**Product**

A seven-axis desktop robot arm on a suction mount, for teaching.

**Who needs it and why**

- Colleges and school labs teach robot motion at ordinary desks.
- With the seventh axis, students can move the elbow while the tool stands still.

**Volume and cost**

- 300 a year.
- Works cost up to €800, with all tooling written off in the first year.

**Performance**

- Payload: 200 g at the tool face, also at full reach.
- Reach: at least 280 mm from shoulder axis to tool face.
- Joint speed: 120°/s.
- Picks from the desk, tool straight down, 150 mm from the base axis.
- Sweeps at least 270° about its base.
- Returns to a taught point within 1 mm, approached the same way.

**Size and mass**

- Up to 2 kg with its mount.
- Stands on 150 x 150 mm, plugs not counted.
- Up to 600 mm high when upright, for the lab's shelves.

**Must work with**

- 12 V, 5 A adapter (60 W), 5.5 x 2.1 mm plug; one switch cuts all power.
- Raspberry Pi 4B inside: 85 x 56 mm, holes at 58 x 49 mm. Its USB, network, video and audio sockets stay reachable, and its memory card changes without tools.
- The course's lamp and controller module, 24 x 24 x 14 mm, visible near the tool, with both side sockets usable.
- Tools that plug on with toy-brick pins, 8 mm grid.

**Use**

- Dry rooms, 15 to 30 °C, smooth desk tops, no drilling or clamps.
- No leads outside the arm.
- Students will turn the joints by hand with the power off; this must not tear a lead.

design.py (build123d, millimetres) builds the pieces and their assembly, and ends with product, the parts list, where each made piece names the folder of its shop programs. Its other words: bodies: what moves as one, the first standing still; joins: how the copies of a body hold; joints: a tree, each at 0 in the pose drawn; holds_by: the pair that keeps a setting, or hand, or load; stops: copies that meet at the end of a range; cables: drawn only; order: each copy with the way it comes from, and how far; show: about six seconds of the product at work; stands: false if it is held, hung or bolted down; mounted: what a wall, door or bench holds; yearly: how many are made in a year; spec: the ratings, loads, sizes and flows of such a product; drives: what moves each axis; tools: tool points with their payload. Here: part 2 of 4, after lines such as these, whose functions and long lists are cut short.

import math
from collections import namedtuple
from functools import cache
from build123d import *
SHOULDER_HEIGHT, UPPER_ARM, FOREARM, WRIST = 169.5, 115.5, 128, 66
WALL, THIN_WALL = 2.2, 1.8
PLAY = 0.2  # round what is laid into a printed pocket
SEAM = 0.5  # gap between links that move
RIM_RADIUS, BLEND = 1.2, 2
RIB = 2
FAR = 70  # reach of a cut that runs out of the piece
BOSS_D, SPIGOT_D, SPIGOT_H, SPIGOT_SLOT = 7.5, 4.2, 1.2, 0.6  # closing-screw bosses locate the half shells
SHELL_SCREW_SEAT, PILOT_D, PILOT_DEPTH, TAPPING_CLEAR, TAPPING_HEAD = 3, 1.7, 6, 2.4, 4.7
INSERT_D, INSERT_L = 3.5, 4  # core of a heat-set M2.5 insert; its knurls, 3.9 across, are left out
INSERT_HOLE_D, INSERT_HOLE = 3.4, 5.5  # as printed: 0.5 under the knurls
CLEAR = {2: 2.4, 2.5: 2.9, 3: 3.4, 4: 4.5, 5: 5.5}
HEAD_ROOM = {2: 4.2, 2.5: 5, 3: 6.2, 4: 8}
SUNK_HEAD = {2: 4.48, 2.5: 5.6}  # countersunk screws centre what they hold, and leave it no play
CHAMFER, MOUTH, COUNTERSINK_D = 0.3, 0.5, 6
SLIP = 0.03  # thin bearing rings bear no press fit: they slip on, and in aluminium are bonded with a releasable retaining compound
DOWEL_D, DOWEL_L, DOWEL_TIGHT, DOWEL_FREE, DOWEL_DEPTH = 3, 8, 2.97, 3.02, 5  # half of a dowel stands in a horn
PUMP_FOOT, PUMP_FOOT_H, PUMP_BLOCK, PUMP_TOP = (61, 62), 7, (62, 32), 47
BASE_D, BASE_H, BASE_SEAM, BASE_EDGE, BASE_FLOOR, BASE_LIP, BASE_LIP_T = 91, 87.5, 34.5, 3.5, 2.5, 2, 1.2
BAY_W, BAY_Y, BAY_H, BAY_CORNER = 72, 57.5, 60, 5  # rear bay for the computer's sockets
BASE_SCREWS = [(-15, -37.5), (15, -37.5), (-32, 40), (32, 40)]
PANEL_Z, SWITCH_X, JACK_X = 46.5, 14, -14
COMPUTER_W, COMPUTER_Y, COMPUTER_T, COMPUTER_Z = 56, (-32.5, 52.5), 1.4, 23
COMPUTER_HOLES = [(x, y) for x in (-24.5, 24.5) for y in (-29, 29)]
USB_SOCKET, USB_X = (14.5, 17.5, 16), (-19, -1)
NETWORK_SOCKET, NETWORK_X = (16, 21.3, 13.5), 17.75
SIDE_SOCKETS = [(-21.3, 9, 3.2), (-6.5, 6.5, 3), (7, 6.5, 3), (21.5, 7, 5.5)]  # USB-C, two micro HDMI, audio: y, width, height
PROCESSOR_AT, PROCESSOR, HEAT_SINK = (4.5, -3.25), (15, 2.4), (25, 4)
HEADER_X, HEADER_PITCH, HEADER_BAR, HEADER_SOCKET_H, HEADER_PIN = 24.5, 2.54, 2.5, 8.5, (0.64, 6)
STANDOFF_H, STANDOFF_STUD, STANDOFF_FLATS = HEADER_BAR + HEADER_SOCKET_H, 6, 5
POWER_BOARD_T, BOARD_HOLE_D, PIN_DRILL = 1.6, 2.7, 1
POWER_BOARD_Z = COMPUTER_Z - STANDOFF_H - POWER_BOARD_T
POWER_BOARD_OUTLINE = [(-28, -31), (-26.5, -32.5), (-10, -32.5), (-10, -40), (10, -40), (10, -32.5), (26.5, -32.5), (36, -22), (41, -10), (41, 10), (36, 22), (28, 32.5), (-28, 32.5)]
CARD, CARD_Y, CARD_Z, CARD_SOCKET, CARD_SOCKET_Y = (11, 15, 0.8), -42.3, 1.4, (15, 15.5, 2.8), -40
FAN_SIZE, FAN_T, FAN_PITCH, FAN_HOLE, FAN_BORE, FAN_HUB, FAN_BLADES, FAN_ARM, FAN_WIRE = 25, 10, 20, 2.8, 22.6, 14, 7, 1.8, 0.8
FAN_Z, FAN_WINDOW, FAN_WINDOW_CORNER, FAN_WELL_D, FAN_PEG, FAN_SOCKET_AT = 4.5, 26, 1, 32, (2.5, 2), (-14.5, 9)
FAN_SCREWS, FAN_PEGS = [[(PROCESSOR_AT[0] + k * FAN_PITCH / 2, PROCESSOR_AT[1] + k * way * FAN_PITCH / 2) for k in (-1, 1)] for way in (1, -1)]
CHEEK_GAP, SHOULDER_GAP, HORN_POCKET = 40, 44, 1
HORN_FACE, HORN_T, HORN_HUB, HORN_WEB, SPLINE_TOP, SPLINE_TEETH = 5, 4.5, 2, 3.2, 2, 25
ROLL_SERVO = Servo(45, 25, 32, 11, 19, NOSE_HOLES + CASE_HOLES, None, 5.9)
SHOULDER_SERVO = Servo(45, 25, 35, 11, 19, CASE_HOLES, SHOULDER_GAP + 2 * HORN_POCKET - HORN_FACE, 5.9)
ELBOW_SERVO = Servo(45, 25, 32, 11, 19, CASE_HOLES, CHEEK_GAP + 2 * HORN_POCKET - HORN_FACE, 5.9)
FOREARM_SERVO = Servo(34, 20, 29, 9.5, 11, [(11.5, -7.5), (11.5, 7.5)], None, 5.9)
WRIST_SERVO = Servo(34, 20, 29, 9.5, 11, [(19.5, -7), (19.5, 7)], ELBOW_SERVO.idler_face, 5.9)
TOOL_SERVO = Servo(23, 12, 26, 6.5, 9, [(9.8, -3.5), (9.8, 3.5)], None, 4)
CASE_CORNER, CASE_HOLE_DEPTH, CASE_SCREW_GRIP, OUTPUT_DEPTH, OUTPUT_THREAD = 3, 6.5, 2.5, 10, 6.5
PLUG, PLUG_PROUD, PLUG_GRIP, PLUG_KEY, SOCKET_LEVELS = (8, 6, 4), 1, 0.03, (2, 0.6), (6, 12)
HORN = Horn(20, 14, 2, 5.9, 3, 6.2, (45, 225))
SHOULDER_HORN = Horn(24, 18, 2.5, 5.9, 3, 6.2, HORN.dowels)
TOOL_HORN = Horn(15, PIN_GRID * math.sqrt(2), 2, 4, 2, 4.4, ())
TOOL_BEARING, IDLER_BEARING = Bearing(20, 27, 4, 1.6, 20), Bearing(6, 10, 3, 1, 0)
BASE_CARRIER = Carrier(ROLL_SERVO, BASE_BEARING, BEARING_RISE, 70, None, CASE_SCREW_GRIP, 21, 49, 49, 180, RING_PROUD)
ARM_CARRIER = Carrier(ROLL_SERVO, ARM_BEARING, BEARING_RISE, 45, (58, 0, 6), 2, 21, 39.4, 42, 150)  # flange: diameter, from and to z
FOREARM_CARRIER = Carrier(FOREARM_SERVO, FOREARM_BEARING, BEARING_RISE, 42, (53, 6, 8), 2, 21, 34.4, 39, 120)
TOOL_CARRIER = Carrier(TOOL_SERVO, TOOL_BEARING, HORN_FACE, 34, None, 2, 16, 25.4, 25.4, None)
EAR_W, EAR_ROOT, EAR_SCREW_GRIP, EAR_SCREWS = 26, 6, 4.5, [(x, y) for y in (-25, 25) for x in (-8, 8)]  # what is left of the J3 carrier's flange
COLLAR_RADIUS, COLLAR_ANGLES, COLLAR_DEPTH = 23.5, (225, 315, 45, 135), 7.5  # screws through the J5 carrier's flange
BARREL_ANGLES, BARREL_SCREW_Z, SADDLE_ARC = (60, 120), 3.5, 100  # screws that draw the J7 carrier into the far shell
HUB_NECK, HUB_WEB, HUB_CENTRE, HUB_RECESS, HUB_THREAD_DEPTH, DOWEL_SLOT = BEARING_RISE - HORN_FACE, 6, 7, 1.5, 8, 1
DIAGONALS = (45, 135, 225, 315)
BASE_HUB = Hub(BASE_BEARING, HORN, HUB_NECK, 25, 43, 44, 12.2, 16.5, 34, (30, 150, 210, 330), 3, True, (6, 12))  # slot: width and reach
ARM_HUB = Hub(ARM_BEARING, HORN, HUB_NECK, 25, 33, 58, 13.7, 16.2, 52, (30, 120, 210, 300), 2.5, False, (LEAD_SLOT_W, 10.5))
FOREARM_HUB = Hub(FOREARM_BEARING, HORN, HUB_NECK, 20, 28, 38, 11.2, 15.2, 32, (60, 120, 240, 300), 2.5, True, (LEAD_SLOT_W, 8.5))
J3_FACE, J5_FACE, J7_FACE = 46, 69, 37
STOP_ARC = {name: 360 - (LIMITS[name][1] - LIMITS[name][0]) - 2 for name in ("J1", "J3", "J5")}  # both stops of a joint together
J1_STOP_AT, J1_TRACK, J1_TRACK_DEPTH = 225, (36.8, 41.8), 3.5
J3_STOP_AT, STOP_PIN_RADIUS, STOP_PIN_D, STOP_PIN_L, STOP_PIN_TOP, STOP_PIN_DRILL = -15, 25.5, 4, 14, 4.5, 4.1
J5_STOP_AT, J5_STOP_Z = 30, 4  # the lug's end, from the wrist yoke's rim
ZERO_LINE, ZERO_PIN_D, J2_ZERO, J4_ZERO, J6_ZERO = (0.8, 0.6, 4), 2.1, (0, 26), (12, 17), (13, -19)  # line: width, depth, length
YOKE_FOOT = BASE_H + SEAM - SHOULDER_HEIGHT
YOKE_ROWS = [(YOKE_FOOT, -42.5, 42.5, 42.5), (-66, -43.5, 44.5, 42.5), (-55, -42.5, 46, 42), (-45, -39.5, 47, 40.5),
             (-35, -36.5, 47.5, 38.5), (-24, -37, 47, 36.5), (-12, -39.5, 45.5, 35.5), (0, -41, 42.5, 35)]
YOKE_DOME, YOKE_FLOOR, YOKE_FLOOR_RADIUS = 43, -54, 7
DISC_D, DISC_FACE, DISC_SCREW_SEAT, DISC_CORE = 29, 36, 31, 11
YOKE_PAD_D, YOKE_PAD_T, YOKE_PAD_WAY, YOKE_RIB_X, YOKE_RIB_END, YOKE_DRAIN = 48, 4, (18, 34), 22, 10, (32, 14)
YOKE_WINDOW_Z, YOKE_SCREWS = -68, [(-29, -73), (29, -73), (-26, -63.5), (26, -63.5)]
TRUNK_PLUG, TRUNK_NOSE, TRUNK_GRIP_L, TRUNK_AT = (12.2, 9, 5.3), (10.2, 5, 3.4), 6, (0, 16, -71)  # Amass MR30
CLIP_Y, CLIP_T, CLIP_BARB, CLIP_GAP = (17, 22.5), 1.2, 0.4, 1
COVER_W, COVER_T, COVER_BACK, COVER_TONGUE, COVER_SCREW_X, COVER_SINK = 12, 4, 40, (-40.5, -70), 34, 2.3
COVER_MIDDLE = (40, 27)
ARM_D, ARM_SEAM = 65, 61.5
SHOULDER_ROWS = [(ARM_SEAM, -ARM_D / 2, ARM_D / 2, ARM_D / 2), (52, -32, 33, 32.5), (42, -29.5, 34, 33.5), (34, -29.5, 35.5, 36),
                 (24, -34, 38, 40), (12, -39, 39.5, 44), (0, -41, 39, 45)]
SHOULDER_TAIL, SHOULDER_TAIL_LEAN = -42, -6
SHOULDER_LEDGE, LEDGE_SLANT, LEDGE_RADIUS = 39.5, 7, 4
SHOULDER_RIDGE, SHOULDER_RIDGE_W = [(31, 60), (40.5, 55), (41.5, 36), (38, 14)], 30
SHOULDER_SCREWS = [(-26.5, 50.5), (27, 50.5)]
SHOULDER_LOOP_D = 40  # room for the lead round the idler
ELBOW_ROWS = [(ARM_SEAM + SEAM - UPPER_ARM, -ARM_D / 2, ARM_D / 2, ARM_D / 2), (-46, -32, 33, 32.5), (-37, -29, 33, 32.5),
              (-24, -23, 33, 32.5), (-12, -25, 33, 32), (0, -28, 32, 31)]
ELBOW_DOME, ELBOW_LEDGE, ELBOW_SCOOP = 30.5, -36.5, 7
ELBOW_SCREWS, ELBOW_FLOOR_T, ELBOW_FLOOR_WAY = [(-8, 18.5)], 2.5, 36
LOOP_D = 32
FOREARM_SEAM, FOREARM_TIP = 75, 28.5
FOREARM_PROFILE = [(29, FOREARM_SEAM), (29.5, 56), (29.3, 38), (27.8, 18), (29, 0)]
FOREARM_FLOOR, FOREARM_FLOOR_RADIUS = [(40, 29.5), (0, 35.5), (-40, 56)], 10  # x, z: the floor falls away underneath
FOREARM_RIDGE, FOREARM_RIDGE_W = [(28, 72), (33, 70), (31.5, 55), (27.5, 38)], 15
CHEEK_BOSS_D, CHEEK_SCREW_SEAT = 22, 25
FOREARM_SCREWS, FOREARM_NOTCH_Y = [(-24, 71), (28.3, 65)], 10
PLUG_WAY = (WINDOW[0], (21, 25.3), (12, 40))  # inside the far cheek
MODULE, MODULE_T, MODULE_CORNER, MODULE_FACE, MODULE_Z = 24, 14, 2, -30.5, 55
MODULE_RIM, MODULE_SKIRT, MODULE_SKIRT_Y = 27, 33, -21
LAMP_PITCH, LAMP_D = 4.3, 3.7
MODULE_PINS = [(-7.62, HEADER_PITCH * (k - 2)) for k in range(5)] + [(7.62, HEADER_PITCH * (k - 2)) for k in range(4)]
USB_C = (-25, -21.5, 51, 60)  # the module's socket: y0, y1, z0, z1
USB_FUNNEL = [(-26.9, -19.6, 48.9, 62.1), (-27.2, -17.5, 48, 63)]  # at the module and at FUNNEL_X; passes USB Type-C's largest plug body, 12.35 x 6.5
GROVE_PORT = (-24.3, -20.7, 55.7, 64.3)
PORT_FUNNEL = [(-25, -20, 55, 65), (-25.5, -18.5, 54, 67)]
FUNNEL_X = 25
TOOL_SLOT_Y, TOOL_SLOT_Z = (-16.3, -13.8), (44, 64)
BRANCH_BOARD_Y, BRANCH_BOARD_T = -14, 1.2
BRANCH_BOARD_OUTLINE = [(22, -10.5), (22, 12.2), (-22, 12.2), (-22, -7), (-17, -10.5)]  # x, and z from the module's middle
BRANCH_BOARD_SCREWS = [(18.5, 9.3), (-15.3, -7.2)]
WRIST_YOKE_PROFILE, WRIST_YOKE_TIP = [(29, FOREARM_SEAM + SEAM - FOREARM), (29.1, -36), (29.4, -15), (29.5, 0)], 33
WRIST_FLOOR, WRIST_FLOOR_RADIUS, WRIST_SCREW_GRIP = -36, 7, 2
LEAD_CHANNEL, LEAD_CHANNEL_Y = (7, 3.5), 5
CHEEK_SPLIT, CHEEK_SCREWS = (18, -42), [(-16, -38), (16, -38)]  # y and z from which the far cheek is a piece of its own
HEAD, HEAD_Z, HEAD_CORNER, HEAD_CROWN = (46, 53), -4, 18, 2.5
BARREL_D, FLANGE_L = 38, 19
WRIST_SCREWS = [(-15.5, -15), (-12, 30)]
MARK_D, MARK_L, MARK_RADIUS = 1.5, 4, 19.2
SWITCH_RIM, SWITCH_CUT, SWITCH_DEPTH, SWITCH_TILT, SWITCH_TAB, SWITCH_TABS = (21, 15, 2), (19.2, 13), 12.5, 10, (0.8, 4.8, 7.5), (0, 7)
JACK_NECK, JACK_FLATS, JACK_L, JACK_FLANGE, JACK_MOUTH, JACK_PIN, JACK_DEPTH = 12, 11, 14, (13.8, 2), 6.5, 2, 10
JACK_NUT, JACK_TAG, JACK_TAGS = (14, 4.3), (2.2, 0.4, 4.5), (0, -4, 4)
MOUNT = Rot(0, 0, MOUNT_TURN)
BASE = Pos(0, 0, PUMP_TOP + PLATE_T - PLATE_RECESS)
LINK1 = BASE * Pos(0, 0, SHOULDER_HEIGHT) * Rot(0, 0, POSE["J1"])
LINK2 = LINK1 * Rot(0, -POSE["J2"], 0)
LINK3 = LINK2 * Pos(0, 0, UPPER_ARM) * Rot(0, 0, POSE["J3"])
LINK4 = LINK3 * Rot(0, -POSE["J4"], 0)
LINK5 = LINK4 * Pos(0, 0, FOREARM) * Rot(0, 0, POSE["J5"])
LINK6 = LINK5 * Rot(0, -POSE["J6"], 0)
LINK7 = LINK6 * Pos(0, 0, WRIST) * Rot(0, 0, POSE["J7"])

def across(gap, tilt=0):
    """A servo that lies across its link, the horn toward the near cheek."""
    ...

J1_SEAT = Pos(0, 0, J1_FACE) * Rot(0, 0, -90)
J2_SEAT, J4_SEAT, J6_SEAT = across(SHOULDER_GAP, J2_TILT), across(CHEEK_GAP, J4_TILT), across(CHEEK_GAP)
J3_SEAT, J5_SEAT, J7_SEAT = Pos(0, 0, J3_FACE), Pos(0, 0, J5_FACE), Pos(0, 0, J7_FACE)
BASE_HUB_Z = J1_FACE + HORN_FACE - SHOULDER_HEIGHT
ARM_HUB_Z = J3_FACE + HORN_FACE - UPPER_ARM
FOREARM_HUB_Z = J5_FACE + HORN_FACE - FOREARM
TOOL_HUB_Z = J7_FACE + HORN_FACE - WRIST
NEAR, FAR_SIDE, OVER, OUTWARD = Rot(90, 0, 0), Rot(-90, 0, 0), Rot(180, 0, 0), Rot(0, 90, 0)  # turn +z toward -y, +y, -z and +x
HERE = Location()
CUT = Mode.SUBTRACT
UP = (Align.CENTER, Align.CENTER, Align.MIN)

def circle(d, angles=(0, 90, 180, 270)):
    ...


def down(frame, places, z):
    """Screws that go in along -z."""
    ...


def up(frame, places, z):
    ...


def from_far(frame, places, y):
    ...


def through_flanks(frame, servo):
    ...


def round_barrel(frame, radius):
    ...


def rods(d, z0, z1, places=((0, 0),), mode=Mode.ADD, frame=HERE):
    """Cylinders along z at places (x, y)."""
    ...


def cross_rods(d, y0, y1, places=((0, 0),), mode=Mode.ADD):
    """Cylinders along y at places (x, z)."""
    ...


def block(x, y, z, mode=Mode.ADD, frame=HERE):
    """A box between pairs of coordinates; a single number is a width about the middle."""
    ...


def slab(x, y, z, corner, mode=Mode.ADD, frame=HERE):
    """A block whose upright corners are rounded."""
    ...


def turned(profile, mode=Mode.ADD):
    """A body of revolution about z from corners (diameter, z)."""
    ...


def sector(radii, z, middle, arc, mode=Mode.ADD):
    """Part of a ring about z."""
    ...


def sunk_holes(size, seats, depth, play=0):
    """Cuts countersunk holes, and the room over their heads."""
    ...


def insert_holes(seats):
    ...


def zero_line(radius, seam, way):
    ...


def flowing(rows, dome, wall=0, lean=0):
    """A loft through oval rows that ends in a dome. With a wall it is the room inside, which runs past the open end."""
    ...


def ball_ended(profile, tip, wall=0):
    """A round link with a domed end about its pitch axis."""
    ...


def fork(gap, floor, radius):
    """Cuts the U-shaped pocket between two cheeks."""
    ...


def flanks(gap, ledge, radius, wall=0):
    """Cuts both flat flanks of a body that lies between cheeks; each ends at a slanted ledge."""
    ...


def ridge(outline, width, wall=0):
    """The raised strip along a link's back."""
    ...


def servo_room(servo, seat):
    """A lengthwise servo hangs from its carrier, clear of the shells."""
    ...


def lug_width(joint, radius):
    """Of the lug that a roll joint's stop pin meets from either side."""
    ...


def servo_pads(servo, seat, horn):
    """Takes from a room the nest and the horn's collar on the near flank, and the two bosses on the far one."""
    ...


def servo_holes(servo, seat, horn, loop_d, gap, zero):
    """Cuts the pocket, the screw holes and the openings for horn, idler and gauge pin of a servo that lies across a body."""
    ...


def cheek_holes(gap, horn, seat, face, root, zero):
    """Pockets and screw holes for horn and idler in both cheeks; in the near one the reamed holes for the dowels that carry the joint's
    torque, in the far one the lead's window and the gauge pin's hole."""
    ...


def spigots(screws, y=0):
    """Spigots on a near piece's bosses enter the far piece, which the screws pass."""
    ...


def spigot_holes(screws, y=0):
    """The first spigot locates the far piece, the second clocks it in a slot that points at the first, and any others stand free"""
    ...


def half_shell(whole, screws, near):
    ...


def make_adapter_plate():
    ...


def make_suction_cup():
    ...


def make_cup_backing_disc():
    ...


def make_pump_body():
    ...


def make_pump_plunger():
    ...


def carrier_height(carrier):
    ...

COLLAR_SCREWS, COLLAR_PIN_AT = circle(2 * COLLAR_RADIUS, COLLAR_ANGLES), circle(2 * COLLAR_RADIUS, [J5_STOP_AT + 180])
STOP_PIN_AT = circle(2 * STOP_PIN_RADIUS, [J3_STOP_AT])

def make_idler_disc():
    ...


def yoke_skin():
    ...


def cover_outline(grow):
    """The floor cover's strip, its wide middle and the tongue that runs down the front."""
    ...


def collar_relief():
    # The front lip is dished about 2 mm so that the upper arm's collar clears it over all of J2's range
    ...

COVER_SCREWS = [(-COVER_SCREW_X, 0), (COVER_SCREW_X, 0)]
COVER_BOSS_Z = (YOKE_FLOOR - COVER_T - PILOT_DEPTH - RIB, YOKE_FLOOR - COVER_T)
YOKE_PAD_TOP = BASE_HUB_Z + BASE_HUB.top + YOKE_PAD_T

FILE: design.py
@cache
def yoke_body():
    hub_top, seat, screws = BASE_HUB_Z + BASE_HUB.top, YOKE_FLOOR - COVER_T, circle(BASE_HUB.circle, BASE_HUB.angles)
    with BuildPart() as room:
        add(flowing(YOKE_ROWS, YOKE_DOME, THIN_WALL))
        fork(SHOULDER_GAP + 2 * THIN_WALL, YOKE_FLOOR - THIN_WALL, YOKE_FLOOR_RADIUS + THIN_WALL)
        block(2 * FAR, 2 * FAR, (YOKE_FOOT - 5, YOKE_FOOT + THIN_WALL), CUT)
        rods(YOKE_PAD_D, YOKE_FOOT, YOKE_PAD_TOP, mode=CUT)
        cross_rods(DISC_D - 3, -FAR, FAR, mode=CUT)
        add(cover_outline(RIB).moved(Pos(0, 0, -RIB)), mode=CUT)
        rods(BOSS_D, *COVER_BOSS_Z, COVER_SCREWS, CUT)
        for x in (-YOKE_RIB_X, YOKE_RIB_X):
            block((x - THIN_WALL / 2, x + THIN_WALL / 2), 2 * FAR, (YOKE_FOOT, YOKE_FLOOR), CUT)
            rods(YOKE_DRAIN[1], -RIB, RIB, [(0, -YOKE_DRAIN[1]), (0, YOKE_DRAIN[1])], frame=Pos(x, 0, YOKE_WINDOW_Z) * OUTWARD)
        cross_rods(BOSS_D, -FAR, FAR, YOKE_SCREWS, CUT)
    with BuildPart() as disc:
        cross_rods(DISC_D, SHOULDER_GAP / 2 + 4, DISC_FACE)
        fillet(disc.edges().filter_by(GeomType.CIRCLE).sort_by(Axis.Y)[-1], SEAM)
        mirror(about=Plane.XZ)
    with BuildPart() as yoke:
        add(yoke_skin())
        add(disc.part)
        add(room.part, mode=CUT)
        add(cover_outline(PLAY), mode=CUT)
        collar_relief()
        slab(COVER_MIDDLE[0] - 3, COVER_MIDDLE[1] - 3, (seat - 2 * RIB, seat), 2, CUT)  # way for the driver
        rods(BASE_HUB.flange_d + PLAY, YOKE_FOOT, hub_top, mode=CUT)
        rods(CLEAR[3], hub_top, YOKE_PAD_TOP, screws, CUT)
        slab(*YOKE_PAD_WAY, (hub_top, YOKE_PAD_TOP), 6, CUT)
        rods(YOKE_DRAIN[1], YOKE_FOOT, YOKE_FOOT + THIN_WALL, circle(2 * YOKE_DRAIN[0]), CUT)
        cross_rods(DISC_CORE, WALL - DISC_FACE, DISC_FACE - WALL, mode=CUT)
        cheek_holes(SHOULDER_GAP, SHOULDER_HORN, DISC_SCREW_SEAT, DISC_FACE, -1, J2_ZERO)
        zero_line(YOKE_ROWS[0][3], YOKE_FOOT, 1)
    return yoke.part


def trunk_clip():
    """A rest on the pad, and two free-standing arms beside it that snap over the trunk's socket"""
    side, low, top = (TRUNK_PLUG[0] + PLAY) / 2, TRUNK_AT[2] - TRUNK_PLUG[2] / 2, TRUNK_AT[2] + TRUNK_PLUG[2] / 2 + PLAY
    tip = TRUNK_PLUG[0] / 2 - CLIP_BARB
    block(2 * (side - CLIP_GAP), CLIP_Y, (YOKE_PAD_TOP, low))
    with BuildSketch(Plane.XZ.offset(-CLIP_Y[1])) as arms:
        Polygon((side, YOKE_PAD_TOP), (side + CLIP_T, YOKE_PAD_TOP), (side + CLIP_T, top + 1.8), (side + PLAY, top + 1.8), (tip, top + SEAM), (tip, top), (side, top), align=None)
        mirror(about=Plane.YZ)
    extrude(arms.sketch, CLIP_Y[1] - CLIP_Y[0], dir=(0, -1, 0))


def make_yoke_near_shell():
    """The pad on the hub and the bosses for the cover belong wholly to this half, so that the far half can close last."""
    with BuildPart() as pad:
        rods(YOKE_PAD_D, YOKE_FOOT, YOKE_PAD_TOP)
        add(yoke_body(), mode=Mode.INTERSECT)
    with BuildPart() as shell:
        add([half_shell(yoke_body(), YOKE_SCREWS, True), pad.part])
        trunk_clip()
        sector((J1_TRACK[0] + SEAM, J1_TRACK[1] - SEAM), (YOKE_FOOT - J1_TRACK_DEPTH, YOKE_FOOT + 1), J1_STOP_AT, STOP_ARC["J1"] / 2)
        rods(BOSS_D - 1, *COVER_BOSS_Z, COVER_SCREWS)
        rods(PILOT_D, COVER_BOSS_Z[1] - PILOT_DEPTH, COVER_BOSS_Z[1], COVER_SCREWS, CUT)
    return shell.part


def make_yoke_far_shell():
    with BuildPart() as shell:
        add(half_shell(yoke_body(), YOKE_SCREWS, False))
        rods(YOKE_PAD_D + 2 * PLAY, YOKE_FOOT, YOKE_PAD_TOP + PLAY, mode=CUT)
        block(YOKE_PAD_D, (0, YOKE_RIB_END), (YOKE_FOOT + THIN_WALL, YOKE_PAD_TOP + PLAY), CUT)  # the ribs end bluntly beside the pad
        rods(BOSS_D + PLAY, COVER_BOSS_Z[0] - PLAY, COVER_BOSS_Z[1], COVER_SCREWS, CUT)
    return shell.part


def make_yoke_cover():
    with BuildPart() as cover:
        add(yoke_skin())
        add(cover_outline(0), mode=Mode.INTERSECT)
        collar_relief()
        rods(TAPPING_CLEAR, YOKE_FLOOR - COVER_T, YOKE_FLOOR, COVER_SCREWS, CUT)
        rods(TAPPING_HEAD, YOKE_FLOOR - COVER_SINK, YOKE_FLOOR, COVER_SCREWS, CUT)
    return cover.part


# ---- Shoulder body

@cache
def shoulder_body():
    rib = J3_FACE + ARM_CARRIER.flange[2] + PLAY
    with BuildPart() as room:
        add(flowing(SHOULDER_ROWS, SHOULDER_TAIL, WALL, SHOULDER_TAIL_LEAN))
        add(ridge(SHOULDER_RIDGE, SHOULDER_RIDGE_W, WALL))
        flanks(SHOULDER_GAP, SHOULDER_LEDGE, LEDGE_RADIUS, WALL)
        servo_pads(SHOULDER_SERVO, J2_SEAT, SHOULDER_HORN)
        for side in (-1, 1):  # seats of the carrier's ears
            block(EAR_W, (side * (SHOULDER_GAP / 2 - SEAM - 1), side * FAR), (SHOULDER_LEDGE - LEDGE_RADIUS, J3_FACE), CUT)
        block(2 * FAR, 2 * FAR, (rib, rib + RIB), CUT)
        block((-FAR, 0), lug_width("J3", STOP_PIN_RADIUS), (rib, ARM_SEAM - SEAM), CUT, Rot(0, 0, J3_STOP_AT))
        cross_rods(BOSS_D, -FAR, FAR, SHOULDER_SCREWS, CUT)
    with BuildPart() as body:
        add(flowing(SHOULDER_ROWS, SHOULDER_TAIL, 0, SHOULDER_TAIL_LEAN))
        flanks(SHOULDER_GAP, SHOULDER_LEDGE, LEDGE_RADIUS)
        fillet(body.edges(Select.NEW), RIM_RADIUS)
        add(ridge(SHOULDER_RIDGE, SHOULDER_RIDGE_W))
        fillet(body.edges(Select.NEW), RIM_RADIUS)
        add(room.part, mode=CUT)
        rods(ARM_CARRIER.outside + 2 * PLAY, J3_FACE, ARM_SEAM, mode=CUT)
        sunk_holes(2.5, up(J3_SEAT, EAR_SCREWS, -EAR_SCREW_GRIP), 8, PLAY / 2)  # under the ledges
        servo_room(ROLL_SERVO, J3_SEAT)
        servo_holes(SHOULDER_SERVO, J2_SEAT, SHOULDER_HORN, SHOULDER_LOOP_D, SHOULDER_GAP, J2_ZERO)
        zero_line(ARM_D / 2, ARM_SEAM, -1)
    return body.part


def make_shoulder_near_shell():
    return half_shell(shoulder_body(), SHOULDER_SCREWS, True)


def make_shoulder_far_shell():
    return half_shell(shoulder_body(), SHOULDER_SCREWS, False)


# ---- Elbow body

@cache
def elbow_body():
    hub_top, inserts = ARM_HUB_Z + ARM_HUB.top, circle(ARM_HUB.circle, ARM_HUB.angles)
    with BuildPart() as room:
        add(flowing(ELBOW_ROWS, ELBOW_DOME, WALL))
        flanks(CHEEK_GAP, ELBOW_LEDGE, ELBOW_SCOOP, WALL)
        block(2 * FAR, 2 * FAR, (hub_top - HUB_RECESS, hub_top + ELBOW_FLOOR_T), CUT)
        rods(BOSS_D, hub_top, hub_top + INSERT_HOLE + 1.5, inserts, CUT)
        rods(BOSS_D + 1, hub_top, hub_top + INSERT_HOLE + 1.5, STOP_PIN_AT, CUT)
        servo_pads(ELBOW_SERVO, J4_SEAT, HORN)
        cross_rods(BOSS_D, -FAR, FAR, ELBOW_SCREWS, CUT)
    with BuildPart() as body:
        add(flowing(ELBOW_ROWS, ELBOW_DOME))
        flanks(CHEEK_GAP, ELBOW_LEDGE, ELBOW_SCOOP)
        fillet(body.edges(Select.NEW), RIM_RADIUS)
        add(room.part, mode=CUT)
        rods(ARM_HUB.flange_d + PLAY, hub_top - HUB_RECESS, hub_top, mode=CUT)
        rods(ELBOW_FLOOR_WAY, hub_top, hub_top + ELBOW_FLOOR_T, mode=CUT)
        insert_holes(up(HERE, inserts, hub_top))
        rods(STOP_PIN_D + PLAY, hub_top, hub_top + STOP_PIN_TOP + SEAM, STOP_PIN_AT, CUT)
        servo_holes(ELBOW_SERVO, J4_SEAT, HORN, LOOP_D, CHEEK_GAP, J4_ZERO)
        zero_line(ARM_D / 2, ELBOW_ROWS[0][0], 1)
    return body.part


def make_elbow_near_shell():
    return half_shell(elbow_body(), ELBOW_SCREWS, True)


def make_elbow_far_shell():
    return half_shell(elbow_body(), ELBOW_SCREWS, False)


# ---- Forearm

def elbow_pocket(wall=0):
    """The room between the forearm's cheeks."""
    floor = [(x, z + wall * 1.15) for x, z in FOREARM_FLOOR]
    with BuildPart() as pocket:
        with BuildSketch(Plane.XZ):
            with BuildLine():
                ThreePointArc(*floor)
                Polyline(floor[-1], (floor[-1][0], -FAR), (floor[0][0], -FAR), floor[0])
            make_face()
        extrude(amount=CHEEK_GAP / 2 + wall, both=True)
        fillet(pocket.edges().filter_by(GeomType.CIRCLE), FOREARM_FLOOR_RADIUS + wall)
    return pocket.part


def cheek_face(profile):
    """How far out a ball-ended cheek stands at its screws."""
    return math.sqrt(profile[-1][0] ** 2 - (HORN.circle / 2) ** 2)


def funnel(side, rows, wall=0):
    """A flaring recess from the outside to a socket in the lamp module's side."""
    with BuildPart() as recess:
        for x, (y0, y1, z0, z1) in zip((MODULE / 2 - 1, FUNNEL_X), rows):
            with BuildSketch(Plane.YZ.offset(side * x)):
                with Locations(((y0 + y1) / 2, (z0 + z1) / 2)):
                    Rectangle(y1 - y0 + 2 * wall, z1 - z0 + 2 * wall)
        loft()
    return recess.part


MODULE_SEAT = Pos(0, MODULE_FACE, MODULE_Z) * NEAR
BRANCH_SEAT = Pos(0, BRANCH_BOARD_Y, MODULE_Z) * FAR_SIDE
BRANCH_SCREWS = [(x, MODULE_Z + z) for x, z in BRANCH_BOARD_SCREWS]


@cache
def forearm_body():
    collar, pin_end = FOREARM_SEAM - COLLAR_DEPTH, J5_FACE + carrier_height(FOREARM_CARRIER) - STOP_PIN_L
    with BuildPart() as room:
        add(ball_ended(FOREARM_PROFILE, FOREARM_TIP, WALL))
        add(elbow_pocket(THIN_WALL), mode=CUT)
        block(2 * FAR, 2 * FAR, (-FAR, CHEEK_BOSS_D / 2), CUT)
        block(2 * FAR, 2 * FAR, (FOREARM_SEAM - RIB, FAR + FOREARM_SEAM), CUT)
        rods(BOSS_D, collar, FOREARM_SEAM, COLLAR_SCREWS + COLLAR_PIN_AT, CUT)
        cross_rods(BOSS_D, -FAR, FAR, FOREARM_SCREWS, CUT)
        cross_rods(BOSS_D - 2, -FAR, BRANCH_BOARD_Y, BRANCH_SCREWS, CUT)
        slab(MODULE_RIM, MODULE_RIM, (-MODULE_T, 0), MODULE_CORNER, CUT, MODULE_SEAT)
        add([funnel(1, USB_FUNNEL, 1.2), funnel(-1, PORT_FUNNEL, 1.1)], mode=CUT)
    with BuildPart() as rim:
        for y, size in ((MODULE_SKIRT_Y, MODULE_SKIRT), (MODULE_FACE + PLAY, MODULE_RIM)):
            with BuildSketch(Plane.XZ.offset(-y)):
                with Locations((0, MODULE_Z)):
                    RectangleRounded(size, size, MODULE_CORNER + (size - MODULE) / 2)
        loft()
    with BuildPart() as body:
        add(ball_ended(FOREARM_PROFILE, FOREARM_TIP))
        add(elbow_pocket(), mode=CUT)
        fillet(body.edges(Select.NEW), RIM_RADIUS)
        for raised in (ridge(FOREARM_RIDGE, FOREARM_RIDGE_W), rim.part):
            add(raised)
            fillet(body.edges(Select.NEW), BLEND)
        add(room.part, mode=CUT)
        rods(FOREARM_CARRIER.outside + 2 * PLAY, J5_FACE - PLAY, FOREARM_SEAM, mode=CUT)
        rods(PILOT_D, collar, FOREARM_SEAM, COLLAR_SCREWS, CUT)
        rods(STOP_PIN_D + PLAY, pin_end - SEAM, FOREARM_SEAM, COLLAR_PIN_AT, CUT)
        block((-COLLAR_RADIUS, 0), STOP_PIN_D + PLAY, (pin_end - SEAM, FOREARM_SEAM), CUT, Rot(0, 0, J5_STOP_AT))  # the pin's keyway is open to the bore
        servo_room(FOREARM_SERVO, J5_SEAT)
        block(*PLUG_WAY, CUT)
        slab(MODULE + PLAY, MODULE + PLAY, (-MODULE_T - 1, 1), MODULE_CORNER, CUT, MODULE_SEAT)
        add([funnel(1, USB_FUNNEL), funnel(-1, PORT_FUNNEL)], mode=CUT)
        block((BRANCH_BOARD_OUTLINE[0][0] - 0.5, FAR), TOOL_SLOT_Y, TOOL_SLOT_Z, CUT)
        cross_rods(PILOT_D, BRANCH_BOARD_Y, BRANCH_BOARD_Y - PILOT_DEPTH + 0.2, BRANCH_SCREWS, CUT)
        cheek_holes(CHEEK_GAP, HORN, CHEEK_SCREW_SEAT, cheek_face(FOREARM_PROFILE), 1, J4_ZERO)
        zero_line(*FOREARM_PROFILE[0], -1)
    return body.part


def make_forearm_near_shell():
    return half_shell(forearm_body(), FOREARM_SCREWS, True)


def make_forearm_far_shell():
    x, z = FOREARM_SCREWS[0]
    with BuildPart() as shell:
        add(half_shell(forearm_body(), FOREARM_SCREWS, False))
        block((-FAR, x), (FOREARM_NOTCH_Y, FAR), TAPPING_HEAD, CUT, Pos(0, 0, z))  # the front screw's well ends in a blunt edge
    return shell.part


# ---- Wrist

@cache
def wrist_yoke_body():
    hub_top, rim, screws = FOREARM_HUB_Z + FOREARM_HUB.top, WRIST_YOKE_PROFILE[0][1], circle(FOREARM_HUB.circle, FOREARM_HUB.angles)
    width, height = LEAD_CHANNEL
    with BuildPart() as room:
        add(ball_ended(WRIST_YOKE_PROFILE, WRIST_YOKE_TIP, THIN_WALL))
        fork(CHEEK_GAP + 2 * THIN_WALL, hub_top - HUB_RECESS, THIN_WALL)
        block(2 * FAR, 2 * FAR, (-CHEEK_BOSS_D / 2, FAR), CUT)
        block((FOREARM_CARRIER.outside / 2 + SEAM, FAR), lug_width("J5", COLLAR_RADIUS), (rim + J5_STOP_Z, hub_top), CUT, Rot(0, 0, J5_STOP_AT))
        cross_rods(BOSS_D, CHEEK_SPLIT[0] - PILOT_DEPTH, FAR, CHEEK_SCREWS, CUT)
    with BuildPart() as yoke:
        add(ball_ended(WRIST_YOKE_PROFILE, WRIST_YOKE_TIP))
        fork(CHEEK_GAP, WRIST_FLOOR, WRIST_FLOOR_RADIUS)
        fillet(yoke.edges(Select.NEW), RIM_RADIUS)
        block(width + 3, (LEAD_CHANNEL_Y - 1.5, CHEEK_GAP / 2 + 1), (hub_top, hub_top + height + 1.5))  # roof over the lead
        add(room.part, mode=CUT)
        block(width, (LEAD_CHANNEL_Y, CHEEK_GAP / 2 + 4), (hub_top - HUB_RECESS, hub_top + height), CUT)
        rods(FOREARM_HUB.flange_d + PLAY, rim, hub_top, mode=CUT)
        rods(CLEAR[2.5], hub_top, WRIST_FLOOR, screws, CUT)
        rods(HEAD_ROOM[2.5], hub_top + WRIST_SCREW_GRIP, WRIST_FLOOR + WRIST_FLOOR_RADIUS, screws, CUT)
        cheek_holes(CHEEK_GAP, HORN, CHEEK_SCREW_SEAT, cheek_face(WRIST_YOKE_PROFILE), -1, J6_ZERO)
        zero_line(*WRIST_YOKE_PROFILE[0], 1)
    return yoke.part


def make_wrist_yoke():
    with BuildPart() as yoke:
        add(wrist_yoke_body())
        block(2 * FAR, (CHEEK_SPLIT[0], FAR), (CHEEK_SPLIT[1], FAR), CUT)
        spigots(CHEEK_SCREWS, CHEEK_SPLIT[0])
    return yoke.part


def make_wrist_yoke_cheek():
    """Closes last, over the idler's stub and the lead"""
    with BuildPart() as cheek:
        add(wrist_yoke_body())
        block(2 * FAR, (CHEEK_SPLIT[0], FAR), (CHEEK_SPLIT[1] + PLAY, FAR), Mode.INTERSECT)
        spigot_holes(CHEEK_SCREWS, CHEEK_SPLIT[0])
    return cheek.part

def wrist_head(wall=0):
    """A rounded box that is crowned between its flanks."""
    flank = CHEEK_GAP / 2 - SEAM - wall
    with BuildPart() as head:
        for y, less in ((-flank, HEAD_CROWN + wall), (0, wall), (flank, HEAD_CROWN + wall)):
            with BuildSketch(Plane.XZ.offset(y)):
                with Locations((0, HEAD_Z)):
                    RectangleRounded(HEAD[0] - 2 * less, HEAD[1] - 2 * less, HEAD_CORNER - less)
        loft()
        if not wall:
            fillet(head.edges().filter_by(Plane.XZ), RIM_RADIUS)
    return head.part


@cache
def wrist_body():
    end = WRIST - FLANGE_L - SEAM
    with BuildPart() as room:
        add(wrist_head(THIN_WALL))
        rods(BARREL_D - 2 * THIN_WALL, 0, end)
        sector((TOOL_CARRIER.outside / 2, BARREL_D / 2), (J7_FACE, end), 90, SADDLE_ARC, CUT)
        servo_pads(WRIST_SERVO, J6_SEAT, HORN)
        cross_rods(BOSS_D, -FAR, FAR, WRIST_SCREWS, CUT)
    with BuildPart() as body:
        add(wrist_head())
        rods(BARREL_D, 0, end)
        add(room.part, mode=CUT)
        sunk_holes(2, round_barrel(J7_SEAT, BARREL_D / 2 - PLAY), 4, PLAY / 2)
        servo_holes(WRIST_SERVO, J6_SEAT, HORN, LOOP_D, CHEEK_GAP, J6_ZERO)
        rods(MARK_D, end - MARK_L, end, [(0, -MARK_RADIUS)], CUT)
    return body.part


def make_wrist_near_shell():
    return half_shell(wrist_body(), WRIST_SCREWS, True)


def make_wrist_far_shell():
    return half_shell(wrist_body(), WRIST_SCREWS, False)


# ---- Bought: servos, horns, plugs and bearings

def spline(d, z0, z1, mode=Mode.ADD):
    """The 25-tooth output spline."""
    corners = [circle(d - 0.6 * (k % 2), [180 * k / SPLINE_TEETH])[0] for k in range(2 * SPLINE_TEETH)]
    with BuildSketch(Plane.XY.offset(z0)) as teeth:
        Polygon(*corners, align=None)
    extrude(teeth.sketch, z1 - z0, mode=mode)


def sockets(servo):
    """Mouths of the two bus sockets, one above the other in the case's +y face."""
    return [Pos(servo.socket_x, servo.width / 2, level - servo.height) for level in SOCKET_LEVELS]


def plug_body(mode=Mode.ADD, frame=HERE, grip=0):
    span = (PLUG_PROUD - PLUG[1], PLUG_PROUD)
    block(PLUG[0] + grip, span, PLUG[2], mode, frame)
    block(PLUG_KEY[0], span, (0, PLUG[2] / 2 + PLUG_KEY[1]), mode, frame)


def make_bus_plug():
    with BuildPart() as plug:
        plug_body(grip=PLUG_GRIP)
    return plug.part


def make_trunk_socket():
    """Its lead leaves at y = 0."""
    with BuildPart() as socket:
        block(TRUNK_PLUG[0], (0, TRUNK_PLUG[1]), TRUNK_PLUG[2])
        block(TRUNK_NOSE[0], (TRUNK_PLUG[1] - TRUNK_NOSE[1], TRUNK_PLUG[1]), TRUNK_NOSE[2], CUT)
        block(PLUG_KEY[0], (TRUNK_PLUG[1] - TRUNK_NOSE[1], TRUNK_PLUG[1]), (0, TRUNK_NOSE[2] / 2 + SEAM), CUT)
    return socket.part


def make_trunk_plug():
    """y = 0 is its shoulder."""
    with BuildPart() as plug:
        block(TRUNK_PLUG[0], (0, TRUNK_GRIP_L), TRUNK_PLUG[2])
        block(TRUNK_NOSE[0] + PLUG_GRIP, (-TRUNK_NOSE[1], 0), TRUNK_NOSE[2])
        block(PLUG_KEY[0], (-TRUNK_NOSE[1], 0), (0, TRUNK_NOSE[2] / 2 + SEAM))
    return plug.part


def servo_case(servo):
    with BuildPart() as case:
        slab((-servo.nose, servo.length - servo.nose), servo.width, (-servo.height, 0), CASE_CORNER)
        chamfer(case.edges().filter_by(Plane.XY), CHAMFER)
        rods(servo.spline + 4, -HORN_HUB, 0, mode=CUT)
        rods(servo.spline + 2.1, -OUTPUT_DEPTH, 0, mode=CUT)
        rods(2, -CASE_HOLE_DEPTH, 0, servo.holes, CUT)
        if servo.idler_face:
            ring = HORN_T - servo.idler_face
            rods(2, -servo.height, CASE_HOLE_DEPTH - servo.height, servo.holes, CUT)
            rods(IDLER_BEARING.bore + 1.2, 1 - servo.height, ring + SEAM)
            rods(IDLER_BEARING.bore - SLIP, -servo.height, ring - IDLER_BEARING.width)  # the idler floats on it, and so takes up the fork's tolerance
            chamfer(case.edges().group_by(Axis.Z)[0], CHAMFER)
        for mouth in sockets(servo):
            plug_body(CUT, mouth)
    return case.part


def servo_output(horn):
    with BuildPart() as output:
        rods(horn.spline + 2, -OUTPUT_DEPTH, -HORN_HUB)
        spline(horn.spline, -HORN_HUB, SPLINE_TOP)
        rods(horn.screw, SPLINE_TOP - OUTPUT_THREAD, SPLINE_TOP, mode=CUT)
    return output.part


def servo_horn(horn):
    with BuildPart() as disc:
        rods(horn.d, HORN_FACE - HORN_T, HORN_FACE)
        chamfer(disc.edges().filter_by(GeomType.CIRCLE), CHAMFER)
        rods(horn.spline + 3, SEAM - HORN_HUB, HORN_FACE - HORN_T)
        spline(horn.spline, -HORN_HUB, SPLINE_TOP, CUT)
        rods(horn.screw + PLAY, 0, HORN_FACE, mode=CUT)
        rods(horn.recess, HORN_WEB, HORN_FACE, mode=CUT)
        rods(horn.thread, 0, HORN_FACE, circle(horn.circle), CUT)
        if horn.dowels:
            rods(DOWEL_FREE, 0, HORN_FACE, circle(horn.circle, horn.dowels), CUT)
    return disc.part


def bearing_ring(bearing, inner):
    pitch = (bearing.bore + bearing.outside) / 2
    near, far = (bearing.bore, pitch - 0.6 * bearing.ball) if inner else (pitch + 0.6 * bearing.ball, bearing.outside)
    with BuildPart() as ring:
        with BuildSketch(Plane.XZ):
            with Locations(((near + far) / 4, bearing.width / 2)):
                Rectangle((far - near) / 2, bearing.width)
            if bearing.count:
                chamfer(vertices(), bearing.width * 0.04)
                with Locations((pitch / 2, bearing.width / 2)):
                    Circle(bearing.ball * 0.52, mode=CUT)
        revolve(axis=Axis.Z)
    return ring.part


def bearing_balls(bearing):
    radius = (bearing.bore + bearing.outside) / 4
    with BuildPart() as balls:
        with BuildSketch(Plane.XZ):  # cage
            with Locations((radius, bearing.width / 2 + bearing.ball * 0.2)):
                Rectangle(bearing.ball * 0.35, bearing.ball * 0.8)
        revolve(axis=Axis.Z)
        with Locations((0, 0, bearing.width / 2)), PolarLocations(radius, bearing.count):
            Sphere(bearing.ball / 2)
    return balls.part


# ---- Boards, and bought electric parts

def make_power_board():
    with BuildPart() as board:
        with BuildSketch():
            Polygon(*POWER_BOARD_OUTLINE, align=None)
            with Locations(PROCESSOR_AT):
                RectangleRounded(FAN_WINDOW, FAN_WINDOW, FAN_WINDOW_CORNER, mode=CUT)
            with Locations(*COMPUTER_HOLES):
                Circle(BOARD_HOLE_D / 2, mode=CUT)
        extrude(amount=POWER_BOARD_T)
    return board.part


def make_forearm_board():
    with BuildPart() as board:
        with BuildSketch():
            Polygon(*[(x, -z) for x, z in reversed(BRANCH_BOARD_OUTLINE)], align=None)
            with Locations(*[(x, -z) for x, z in BRANCH_BOARD_SCREWS]):
                Circle(TAPPING_CLEAR / 2, mode=CUT)
            with Locations(*[(x, -z) for x, z in MODULE_PINS]):
                Circle(PIN_DRILL / 2, mode=CUT)
        extrude(amount=BRANCH_BOARD_T)
    return board.part


def header_pins(z0, z1, mode=Mode.ADD):
    with Locations((HEADER_X, 0, (z0 + z1) / 2)), GridLocations(HEADER_PITCH, HEADER_PITCH, 2, 20):
        Box(HEADER_PIN[0], HEADER_PIN[0], abs(z1 - z0), mode=mode)


def make_computer():
    """z = 0 is the face that carries the parts, which hang down."""
    with BuildPart() as computer:
        slab(COMPUTER_W, COMPUTER_Y, (0, COMPUTER_T), 3)
        rods(BOARD_HOLE_D, 0, COMPUTER_T, COMPUTER_HOLES, CUT)
        block(PROCESSOR[0], PROCESSOR[0], (-PROCESSOR[1], 0), frame=Pos(*PROCESSOR_AT))
        block(15, 10, (-1, 0), frame=Pos(PROCESSOR_AT[0], 12.5))  # memory
        block(13, 11, (-1.5, 0), frame=Pos(14, -20))  # wireless module
        block(12, (COMPUTER_Y[0] - 2, COMPUTER_Y[0] + 13), (COMPUTER_T, 2 * COMPUTER_T))  # card slot, with the extension lead's card-shaped plug in it
        block(2 * HEADER_PITCH, 20 * HEADER_PITCH, (-HEADER_BAR, 0), frame=Pos(HEADER_X, 0))
        header_pins(-HEADER_BAR, -HEADER_BAR - HEADER_PIN[1])
    return computer.part


def socket_shell(size, mouths):
    """A socket's shell that hangs from z = 0, its front at y = 0; mouths: width, height, depth below the board."""
    with BuildPart() as shell:
        block(size[0], (-size[1], 0), (-size[2], 0))
        for width, height, z in mouths:
            block(width, (-0.7 * size[1], 0), (-z - height / 2, -z + height / 2), CUT)
    return shell.part


def make_usb_socket():
    return socket_shell(USB_SOCKET, [(12.5, 5.1, 4), (12.5, 5.1, 12.3)])


def make_network_socket():
    return socket_shell(NETWORK_SOCKET, [(11.8, 7, 8), (6, 3, 3.5)])


def side_socket(index):
    _, width, height = SIDE_SOCKETS[index]
    return socket_shell((width, 7.5, height), [(width - 0.8, height - 0.8, height / 2)])


def make_heat_sink():
    size, height = HEAT_SINK
    with BuildPart() as sink:
        block(size, size, (-height, 0))
        with Locations((0, 0, -height)), GridLocations(0, size / 10, 1, 9):
            Box(size, size / 16, height - 1, align=UP, mode=CUT)
    return sink.part


def make_memory_card():
    with BuildPart() as card:
        slab(CARD[0] + PLUG_GRIP, (0, CARD[1]), (0, CARD[2]), 0.8)
    return card.part


def make_card_socket():
    """Push-push socket for a microSD card; its mouth lies at y = 0."""
    with BuildPart() as socket:
        block(CARD_SOCKET[0], (0, CARD_SOCKET[1]), (0, CARD_SOCKET[2]))
        block(CARD[0], (0, CARD_Y + CARD[1] - CARD_SOCKET_Y), (CARD_Z, CARD_Z + CARD[2]), CUT)
    return socket.part


def make_fan_frame():
    """z = 0 is the outlet face; the leads leave toward -y."""
    with BuildPart() as frame:
        slab(FAN_SIZE, FAN_SIZE, (0, FAN_T), 2.1)
        rods(FAN_BORE, 0, FAN_T, mode=CUT)
        rods(FAN_HUB, 0, FAN_ARM)
        with PolarLocations((FAN_HUB + FAN_BORE) / 4, 3, -90):
            Box((FAN_BORE - FAN_HUB) / 2 + 1, 3.4, FAN_ARM, align=UP)
        with GridLocations(FAN_PITCH, FAN_PITCH, 2, 2):
            Cylinder(FAN_HOLE / 2, FAN_T, align=UP, mode=CUT)
    return frame.part


def make_fan_rotor():
    low, high, tip = FAN_ARM + 0.4, FAN_T - 0.5, FAN_BORE - 0.8
    with BuildPart() as rotor:
        with Locations((0, 0, (low + high) / 2)), PolarLocations((FAN_HUB + tip) / 4, FAN_BLADES):
            Box((tip - FAN_HUB) / 2 + 2, high - low, 0.7, rotation=(45, 0, 0))  # flat blades
        rods(tip, low, high, mode=Mode.INTERSECT)
        rods(FAN_HUB, low, high)
    return rotor.part


def make_header_socket():
    with BuildPart() as socket:
        block(2 * HEADER_PITCH, 20 * HEADER_PITCH, (0, HEADER_SOCKET_H), frame=Pos(HEADER_X, 0))
        header_pins(HEADER_SOCKET_H - HEADER_PIN[1] - SEAM, HEADER_SOCKET_H, CUT)
    return socket.part


def make_lamp_module():
    """M5Stack Atom Matrix; z = 0 is its face."""
    back = MODULE_FACE - BRANCH_BOARD_Y
    with BuildPart() as module:
        slab(MODULE, MODULE, (-MODULE_T, 0), MODULE_CORNER)
        chamfer(module.edges().group_by(Axis.Z)[-1], SEAM)
        block(5 * LAMP_PITCH, 5 * LAMP_PITCH, (-2, -1), CUT)
        with Locations((0, 0, -1)), GridLocations(LAMP_PITCH, LAMP_PITCH, 5, 5):
            Cylinder(LAMP_D / 2, 1, align=UP, mode=CUT)
        for side, (y0, y1, z0, z1) in ((1, USB_C), (-1, GROVE_PORT)):
            block((side * (MODULE / 2 - 6.7), side * MODULE / 2), (z0 - MODULE_Z, z1 - MODULE_Z), (MODULE_FACE - y0, MODULE_FACE - y1), CUT)
        for x in {x for x, _ in MODULE_PINS}:  # header bars
            row = [z for place, z in MODULE_PINS if place == x]
            block((x - HEADER_PITCH / 2, x + HEADER_PITCH / 2), (min(row) - HEADER_PITCH / 2, max(row) + HEADER_PITCH / 2), (back, -MODULE_T))
        rods(PIN_DRILL - PLAY, back - BRANCH_BOARD_T - 1, back, MODULE_PINS)
    return module.part


def make_lamp_matrix():
    with BuildPart() as lamps:
        block(5 * LAMP_PITCH, 5 * LAMP_PITCH, (-2, -1))
        with Locations((0, 0, -1)), GridLocations(LAMP_PITCH, LAMP_PITCH, 5, 5):
            Cylinder(LAMP_D / 2, 1 + PLAY, align=UP)
    return lamps.part


def make_switch_housing():
    length, width, rim = SWITCH_RIM
    with BuildPart() as housing:
        slab(length, width, (0, rim), 1)
        chamfer(housing.faces().sort_by(Axis.Z)[-1].edges(), SEAM)
        block(SWITCH_CUT[0] - 0.3, SWITCH_CUT[1] - 0.3, (-SWITCH_DEPTH, 0))
        with BuildSketch(Plane.XZ):  # snap wedges
            end = SWITCH_CUT[0] / 2 - 0.2
            Polygon((end, -WALL + 0.4), (end + 0.75, -WALL - 0.5), (end, -SWITCH_DEPTH * 0.65), align=None)
            mirror(about=Plane.YZ)
        extrude(amount=SWITCH_CUT[1] * 0.22, both=True)
        block(SWITCH_CUT[0] - 2.3, SWITCH_CUT[1] - 1.7, (-4.6, rim), CUT)
        cross_rods(1.3, 0.4 - SWITCH_CUT[1] / 2, SWITCH_CUT[1] / 2 - 0.4, [(0, rim / 2)], CUT)
        for x in SWITCH_TABS:
            block(*SWITCH_TAB[:2], (-SWITCH_DEPTH - SWITCH_TAB[2], -SWITCH_DEPTH), frame=Pos(x, 0))
    return housing.part


def make_switch_rocker():
    """Level, about its pivot."""
    radius, top = SWITCH_CUT[0] / 2 - 1.3, SWITCH_RIM[2] / 2 + 0.3
    rise = top + radius * math.tan(math.radians(SWITCH_TILT))
    with BuildPart() as rocker:
        with BuildSketch(Plane.XZ):
            Circle(radius)
            Polygon((0, top), (-radius, rise), (-radius, -2), (radius, -2), (radius, rise), align=None, mode=Mode.INTERSECT)
        extrude(amount=SWITCH_CUT[1] / 2 - 1, both=True)
        cross_rods(1.2, 0.45 - SWITCH_CUT[1] / 2, SWITCH_CUT[1] / 2 - 0.45)
    return rocker.part


def make_jack_body():
    with BuildPart() as body:
        rods(JACK_NECK, -JACK_L, 0)
        block(JACK_NECK, JACK_FLATS, 2 * JACK_L, Mode.INTERSECT)
        rods(JACK_FLANGE[0], 0, JACK_FLANGE[1])
        chamfer(body.edges().group_by(Axis.Z)[-1], SEAM)
        rods(JACK_MOUTH, JACK_FLANGE[1] - JACK_DEPTH, JACK_FLANGE[1], mode=CUT)
        add(make_jack_contacts(), mode=CUT)
    return body.part


def make_jack_contacts():
    with BuildPart() as metal:
        floor = JACK_FLANGE[1] - JACK_DEPTH
        rods(JACK_PIN, floor, JACK_FLANGE[1] - 1)
        for y in JACK_TAGS:
            block(*JACK_TAG[:2], (-JACK_L - JACK_TAG[2], floor), frame=Pos(0, y))
            block(JACK_TAG[0] + 1, JACK_TAG[1], (floor - 3, floor - 1), frame=Pos(0, y))  # barb in the body
    return metal.part


# ---- Standard fasteners

def hexagon(flats, z0, z1, mode=Mode.ADD):
    with BuildSketch(Plane.XY.offset(z0)) as outline:
        RegularPolygon(flats / 2, 6, major_radius=False)
    extrude(outline.sketch, z1 - z0, mode=mode)


def make_jack_nut():
    with BuildPart() as nut:
        hexagon(JACK_NUT[0], -WALL - JACK_NUT[1], -WALL)
        rods(JACK_NECK, -JACK_L, 0, mode=CUT)
    return nut.part


def make_standoff():
    with BuildPart() as standoff:
        hexagon(STANDOFF_FLATS, 0, STANDOFF_H)
        rods(2.5, -STANDOFF_STUD, 0)
        rods(2.5, STANDOFF_H - STANDOFF_STUD, STANDOFF_H, mode=CUT)
    return standoff.part


def dowel_pin(d, length):
    with BuildPart() as pin:
        rods(d, 0, length)
        chamfer(pin.edges().filter_by(GeomType.CIRCLE), CHAMFER)
    return pin.part


def make_insert():
    with BuildPart() as insert:
        rods(INSERT_D, -INSERT_L, 0)
        rods(2.5, -INSERT_L, 0, mode=CUT)
    return insert.part


# head diameter, head height, height of its straight side, diameter of its top, key
HEADS = {("ISO4762", 2): (3.8, 2, 1.8, 3.5, 1.5), ("ISO4762", 2.5): (4.5, 2.5, 2.25, 4.1, 2), ("ISO4762", 3): (5.5, 3, 2.7, 5, 2.5), ("ISO4762", 4): (7, 4, 3.6, 6.3, 3),
         ("ISO7380", 2.5): (4.7, 1.3, 0.3, 2.4, 1.5), ("ISO7380", 3): (5.7, 1.65, 0.4, 3, 2), ("ISO7045", 4): (8, 3.1, 1.3, 4.8, 2.4),
         ("ISO7045", 2): (4, 1.6, 0.7, 2.4, 1.2), ("ISO7045", 2.5): (5, 2.1, 0.9, 2.9, 1.5), ("ISO7045", 5): (9.5, 3.7, 1.6, 5.7, 3), ("TAPPING", 2.2): (4.2, 1.8, 1, 2.8, 1.3)}


@cache
def screw(name):
    standard, size = name.split()
    d, length = map(float, size.lstrip("M").split("x"))
    point, tip = (0.8 * d, 0.2 * d) if standard == "TAPPING" else (0.12 * d, 0.76 * d)
    if standard == "ISO10642":
        with BuildPart() as part:
            turned([(0, -length), (tip, -length), (d, point - length), (d, (d - SUNK_HEAD[d]) / 2), (SUNK_HEAD[d], 0), (0, 0)])
            hexagon(0.6 * d, -0.4 * d, 0, CUT)
        return part.part
    head, height, side, top, key = HEADS[standard, d]
    with BuildPart() as part:
        turned([(0, -length), (tip, -length), (d, point - length), (d, 0), (head, 0), (head, side), (0.7 * head + 0.3 * top, 0.4 * side + 0.6 * height), (top, height), (0, height)])
        if standard in ("ISO7045", "TAPPING"):  # cross recess
            block(1.6 * key, 0.35 * key, (0.45 * height, height), CUT)
            block(0.35 * key, 1.6 * key, (0.45 * height, height), CUT)
        else:
            hexagon(key, 0.45 * height, height, CUT)
    return part.part


# Screws that go into metal are fitted with a releasable thread locker.
SCREWS = {"Pump screw": "ISO7045 M5x16", "Plate screw": "ISO4762 M4x14", "Foot screw": "ISO7045 M4x16", "Base screw": "ISO4762 M2.5x8", "Fan screw": "ISO7380 M2.5x14",
          "Computer screw": "ISO7045 M2.5x6", "Carrier screw": "ISO7380 M3x10", "Servo screw": "ISO10642 M2x8", "Case screw": "ISO10642 M2x6", "Tail screw": "ISO4762 M2x8",
          "Ear screw": "ISO10642 M2.5x10", "Collar screw": "TAPPING 2.2x9.5", "Barrel screw": "ISO10642 M2x6", "Hub screw": "ISO4762 M2x10", "Flange screw": "ISO4762 M2x8",
          "Horn screw": "ISO7380 M3x6", "Tool horn screw": "ISO7045 M2x6", "Yoke screw": "ISO4762 M3x10", "Shoulder cheek screw": "ISO4762 M2.5x12",
          "Cheek screw": "ISO4762 M2x8", "Elbow floor screw": "ISO4762 M2.5x6", "Wrist yoke screw": "ISO7380 M2.5x6", "Shell screw": "TAPPING 2.2x6.5"}


# ---- Places of the copies

SERVOS = [ROLL_SERVO, SHOULDER_SERVO, ROLL_SERVO, ELBOW_SERVO, FOREARM_SERVO, WRIST_SERVO, TOOL_SERVO]
CASES = [BASE * J1_SEAT, LINK2 * J2_SEAT, LINK2 * J3_SEAT, LINK3 * J4_SEAT, LINK4 * J5_SEAT, LINK6 * J6_SEAT, LINK6 * J7_SEAT]
HUBS = [LINK1 * Pos(0, 0, BASE_HUB_Z), LINK3 * Pos(0, 0, ARM_HUB_Z), LINK5 * Pos(0, 0, FOREARM_HUB_Z), LINK7 * Pos(0, 0, TOOL_HUB_Z)]
UNDER_HUB = Pos(0, 0, -HORN_FACE) * Rot(0, 0, DIAGONALS[0])
HORNS = [HUBS[0] * UNDER_HUB, LINK1 * across(SHOULDER_GAP), HUBS[1] * UNDER_HUB, LINK4 * across(CHEEK_GAP), HUBS[2] * UNDER_HUB, LINK5 * across(CHEEK_GAP), HUBS[3] * UNDER_HUB]
IDLERS = [HORNS[k] * Pos(0, 0, -SERVOS[k].idler_face) for k in (1, 3, 5)]
IDLER_RINGS = [place * Pos(0, 0, HORN_T - IDLER_BEARING.width) for place in IDLERS]
CARRIERS = list(zip(CASES[::2], (BASE_CARRIER, ARM_CARRIER, FOREARM_CARRIER, TOOL_CARRIER)))
RINGS = [case * Pos(0, 0, carrier.rise) for case, carrier in CARRIERS]
PLUGGED = [(0, 0), (1, 0), (1, 1), (2, 0), (3, 1), (4, 0), (5, 0), (5, 1), (6, 1)]  # servo and socket
PLUGS = [CASES[k] * sockets(SERVOS[k])[socket] for k, socket in PLUGGED]
DOWELS = [*[place for k, horn in ((1, SHOULDER_HORN), (3, HORN), (5, HORN)) for place in down(HORNS[k], circle(horn.circle, horn.dowels), HORN_FACE - DOWEL_L / 2)],
          *[hub * Pos(0, -HORN.circle / 2, -DOWEL_L / 2) for hub in HUBS[:3]]]
STOP_PINS = [*down(HUBS[1], STOP_PIN_AT, ARM_HUB.top + STOP_PIN_TOP - STOP_PIN_L), *down(CASES[4], COLLAR_PIN_AT, carrier_height(FOREARM_CARRIER) - STOP_PIN_L)]
PLATE, COMPUTER, BOARD_TOP = Pos(0, 0, PUMP_TOP), BASE * Pos(0, 0, COMPUTER_Z), BASE * Pos(0, 0, POWER_BOARD_Z + POWER_BOARD_T)
FAN, TRUNK = BASE * Pos(*PROCESSOR_AT, FAN_Z + FAN_T) * Rot(0, 0, 90) * OVER, LINK1 * Pos(TRUNK_AT)
SWITCH, JACK = BASE * Pos(SWITCH_X, BAY_Y, PANEL_Z) * FAR_SIDE, BASE * Pos(JACK_X, BAY_Y, PANEL_Z) * FAR_SIDE
ROCKER = SWITCH * Pos(0, 0, SWITCH_RIM[2] / 2)
SIDE_PORTS = [COMPUTER * Pos(-COMPUTER_W / 2 - 1.2, y) * Rot(0, 0, 90) for y, _, _ in SIDE_SOCKETS]
ARM_HUB_HOLES = circle(ARM_HUB.circle, ARM_HUB.angles)
INSERTS = down(BASE, COMPUTER_HOLES, POWER_BOARD_Z) + up(BASE, BASE_SCREWS, BASE_SEAM) + up(HUBS[1], ARM_HUB_HOLES, ARM_HUB.top) + down(BASE, FAN_SCREWS, FAN_Z)
SERVO_SCREWS = [place for k in (1, 3, 5) for place in through_flanks(CASES[k], SERVOS[k])]
CASE_SCREWS = [place for case, carrier in CARRIERS for place in down(case, carrier.servo.holes[:2], carrier.floor)]
HUB_SCREWS = [place for hub, horn in zip(HUBS, (HORN, HORN, HORN, TOOL_HORN)) for place in down(hub, circle(horn.circle, DIAGONALS), HUB_WEB)]
CLOSING_SCREWS = [*down(LINK1, COVER_SCREWS, YOKE_FLOOR - COVER_SINK), *from_far(LINK2, SHOULDER_SCREWS, SHELL_SCREW_SEAT), *from_far(LINK3, ELBOW_SCREWS, SHELL_SCREW_SEAT),
                  *from_far(LINK4, BRANCH_SCREWS, BRANCH_BOARD_Y + BRANCH_BOARD_T), *from_far(LINK4, FOREARM_SCREWS, SHELL_SCREW_SEAT), *from_far(LINK6, WRIST_SCREWS, SHELL_SCREW_SEAT),
                  *from_far(LINK1, YOKE_SCREWS, SHELL_SCREW_SEAT), *from_far(LINK5, CHEEK_SCREWS, CHEEK_SPLIT[0] + SHELL_SCREW_SEAT)]

if __name__ == "__main__":
    bolt = {name: screw(size) for name, size in SCREWS.items()}
    roll_case, output, horn, idler_disc = servo_case(ROLL_SERVO), servo_output(HORN), servo_horn(HORN), make_idler_disc()
    idler_inner, idler_outer = bearing_ring(IDLER_BEARING, True), bearing_ring(IDLER_BEARING, False)
    plug, insert, standoff, usb_socket, video_socket = make_bus_plug(), make_insert(), make_standoff(), make_usb_socket(), side_socket(1)
    dowel, stop_pin = dowel_pin(DOWEL_D, DOWEL_L), dowel_pin(STOP_PIN_D, STOP_PIN_L)
    assembly = Compound(children=[
        MOUNT * make_suction_cup(),  # Suction cup-1
        MOUNT * make_cup_backing_disc(),  # Cup backing disc-1
        MOUNT * make_pump_body(),  # Pump body-1
        MOUNT * make_pump_plunger(),  # Pump plunger-1
        PLATE * make_adapter_plate(),  # Adapter plate-1
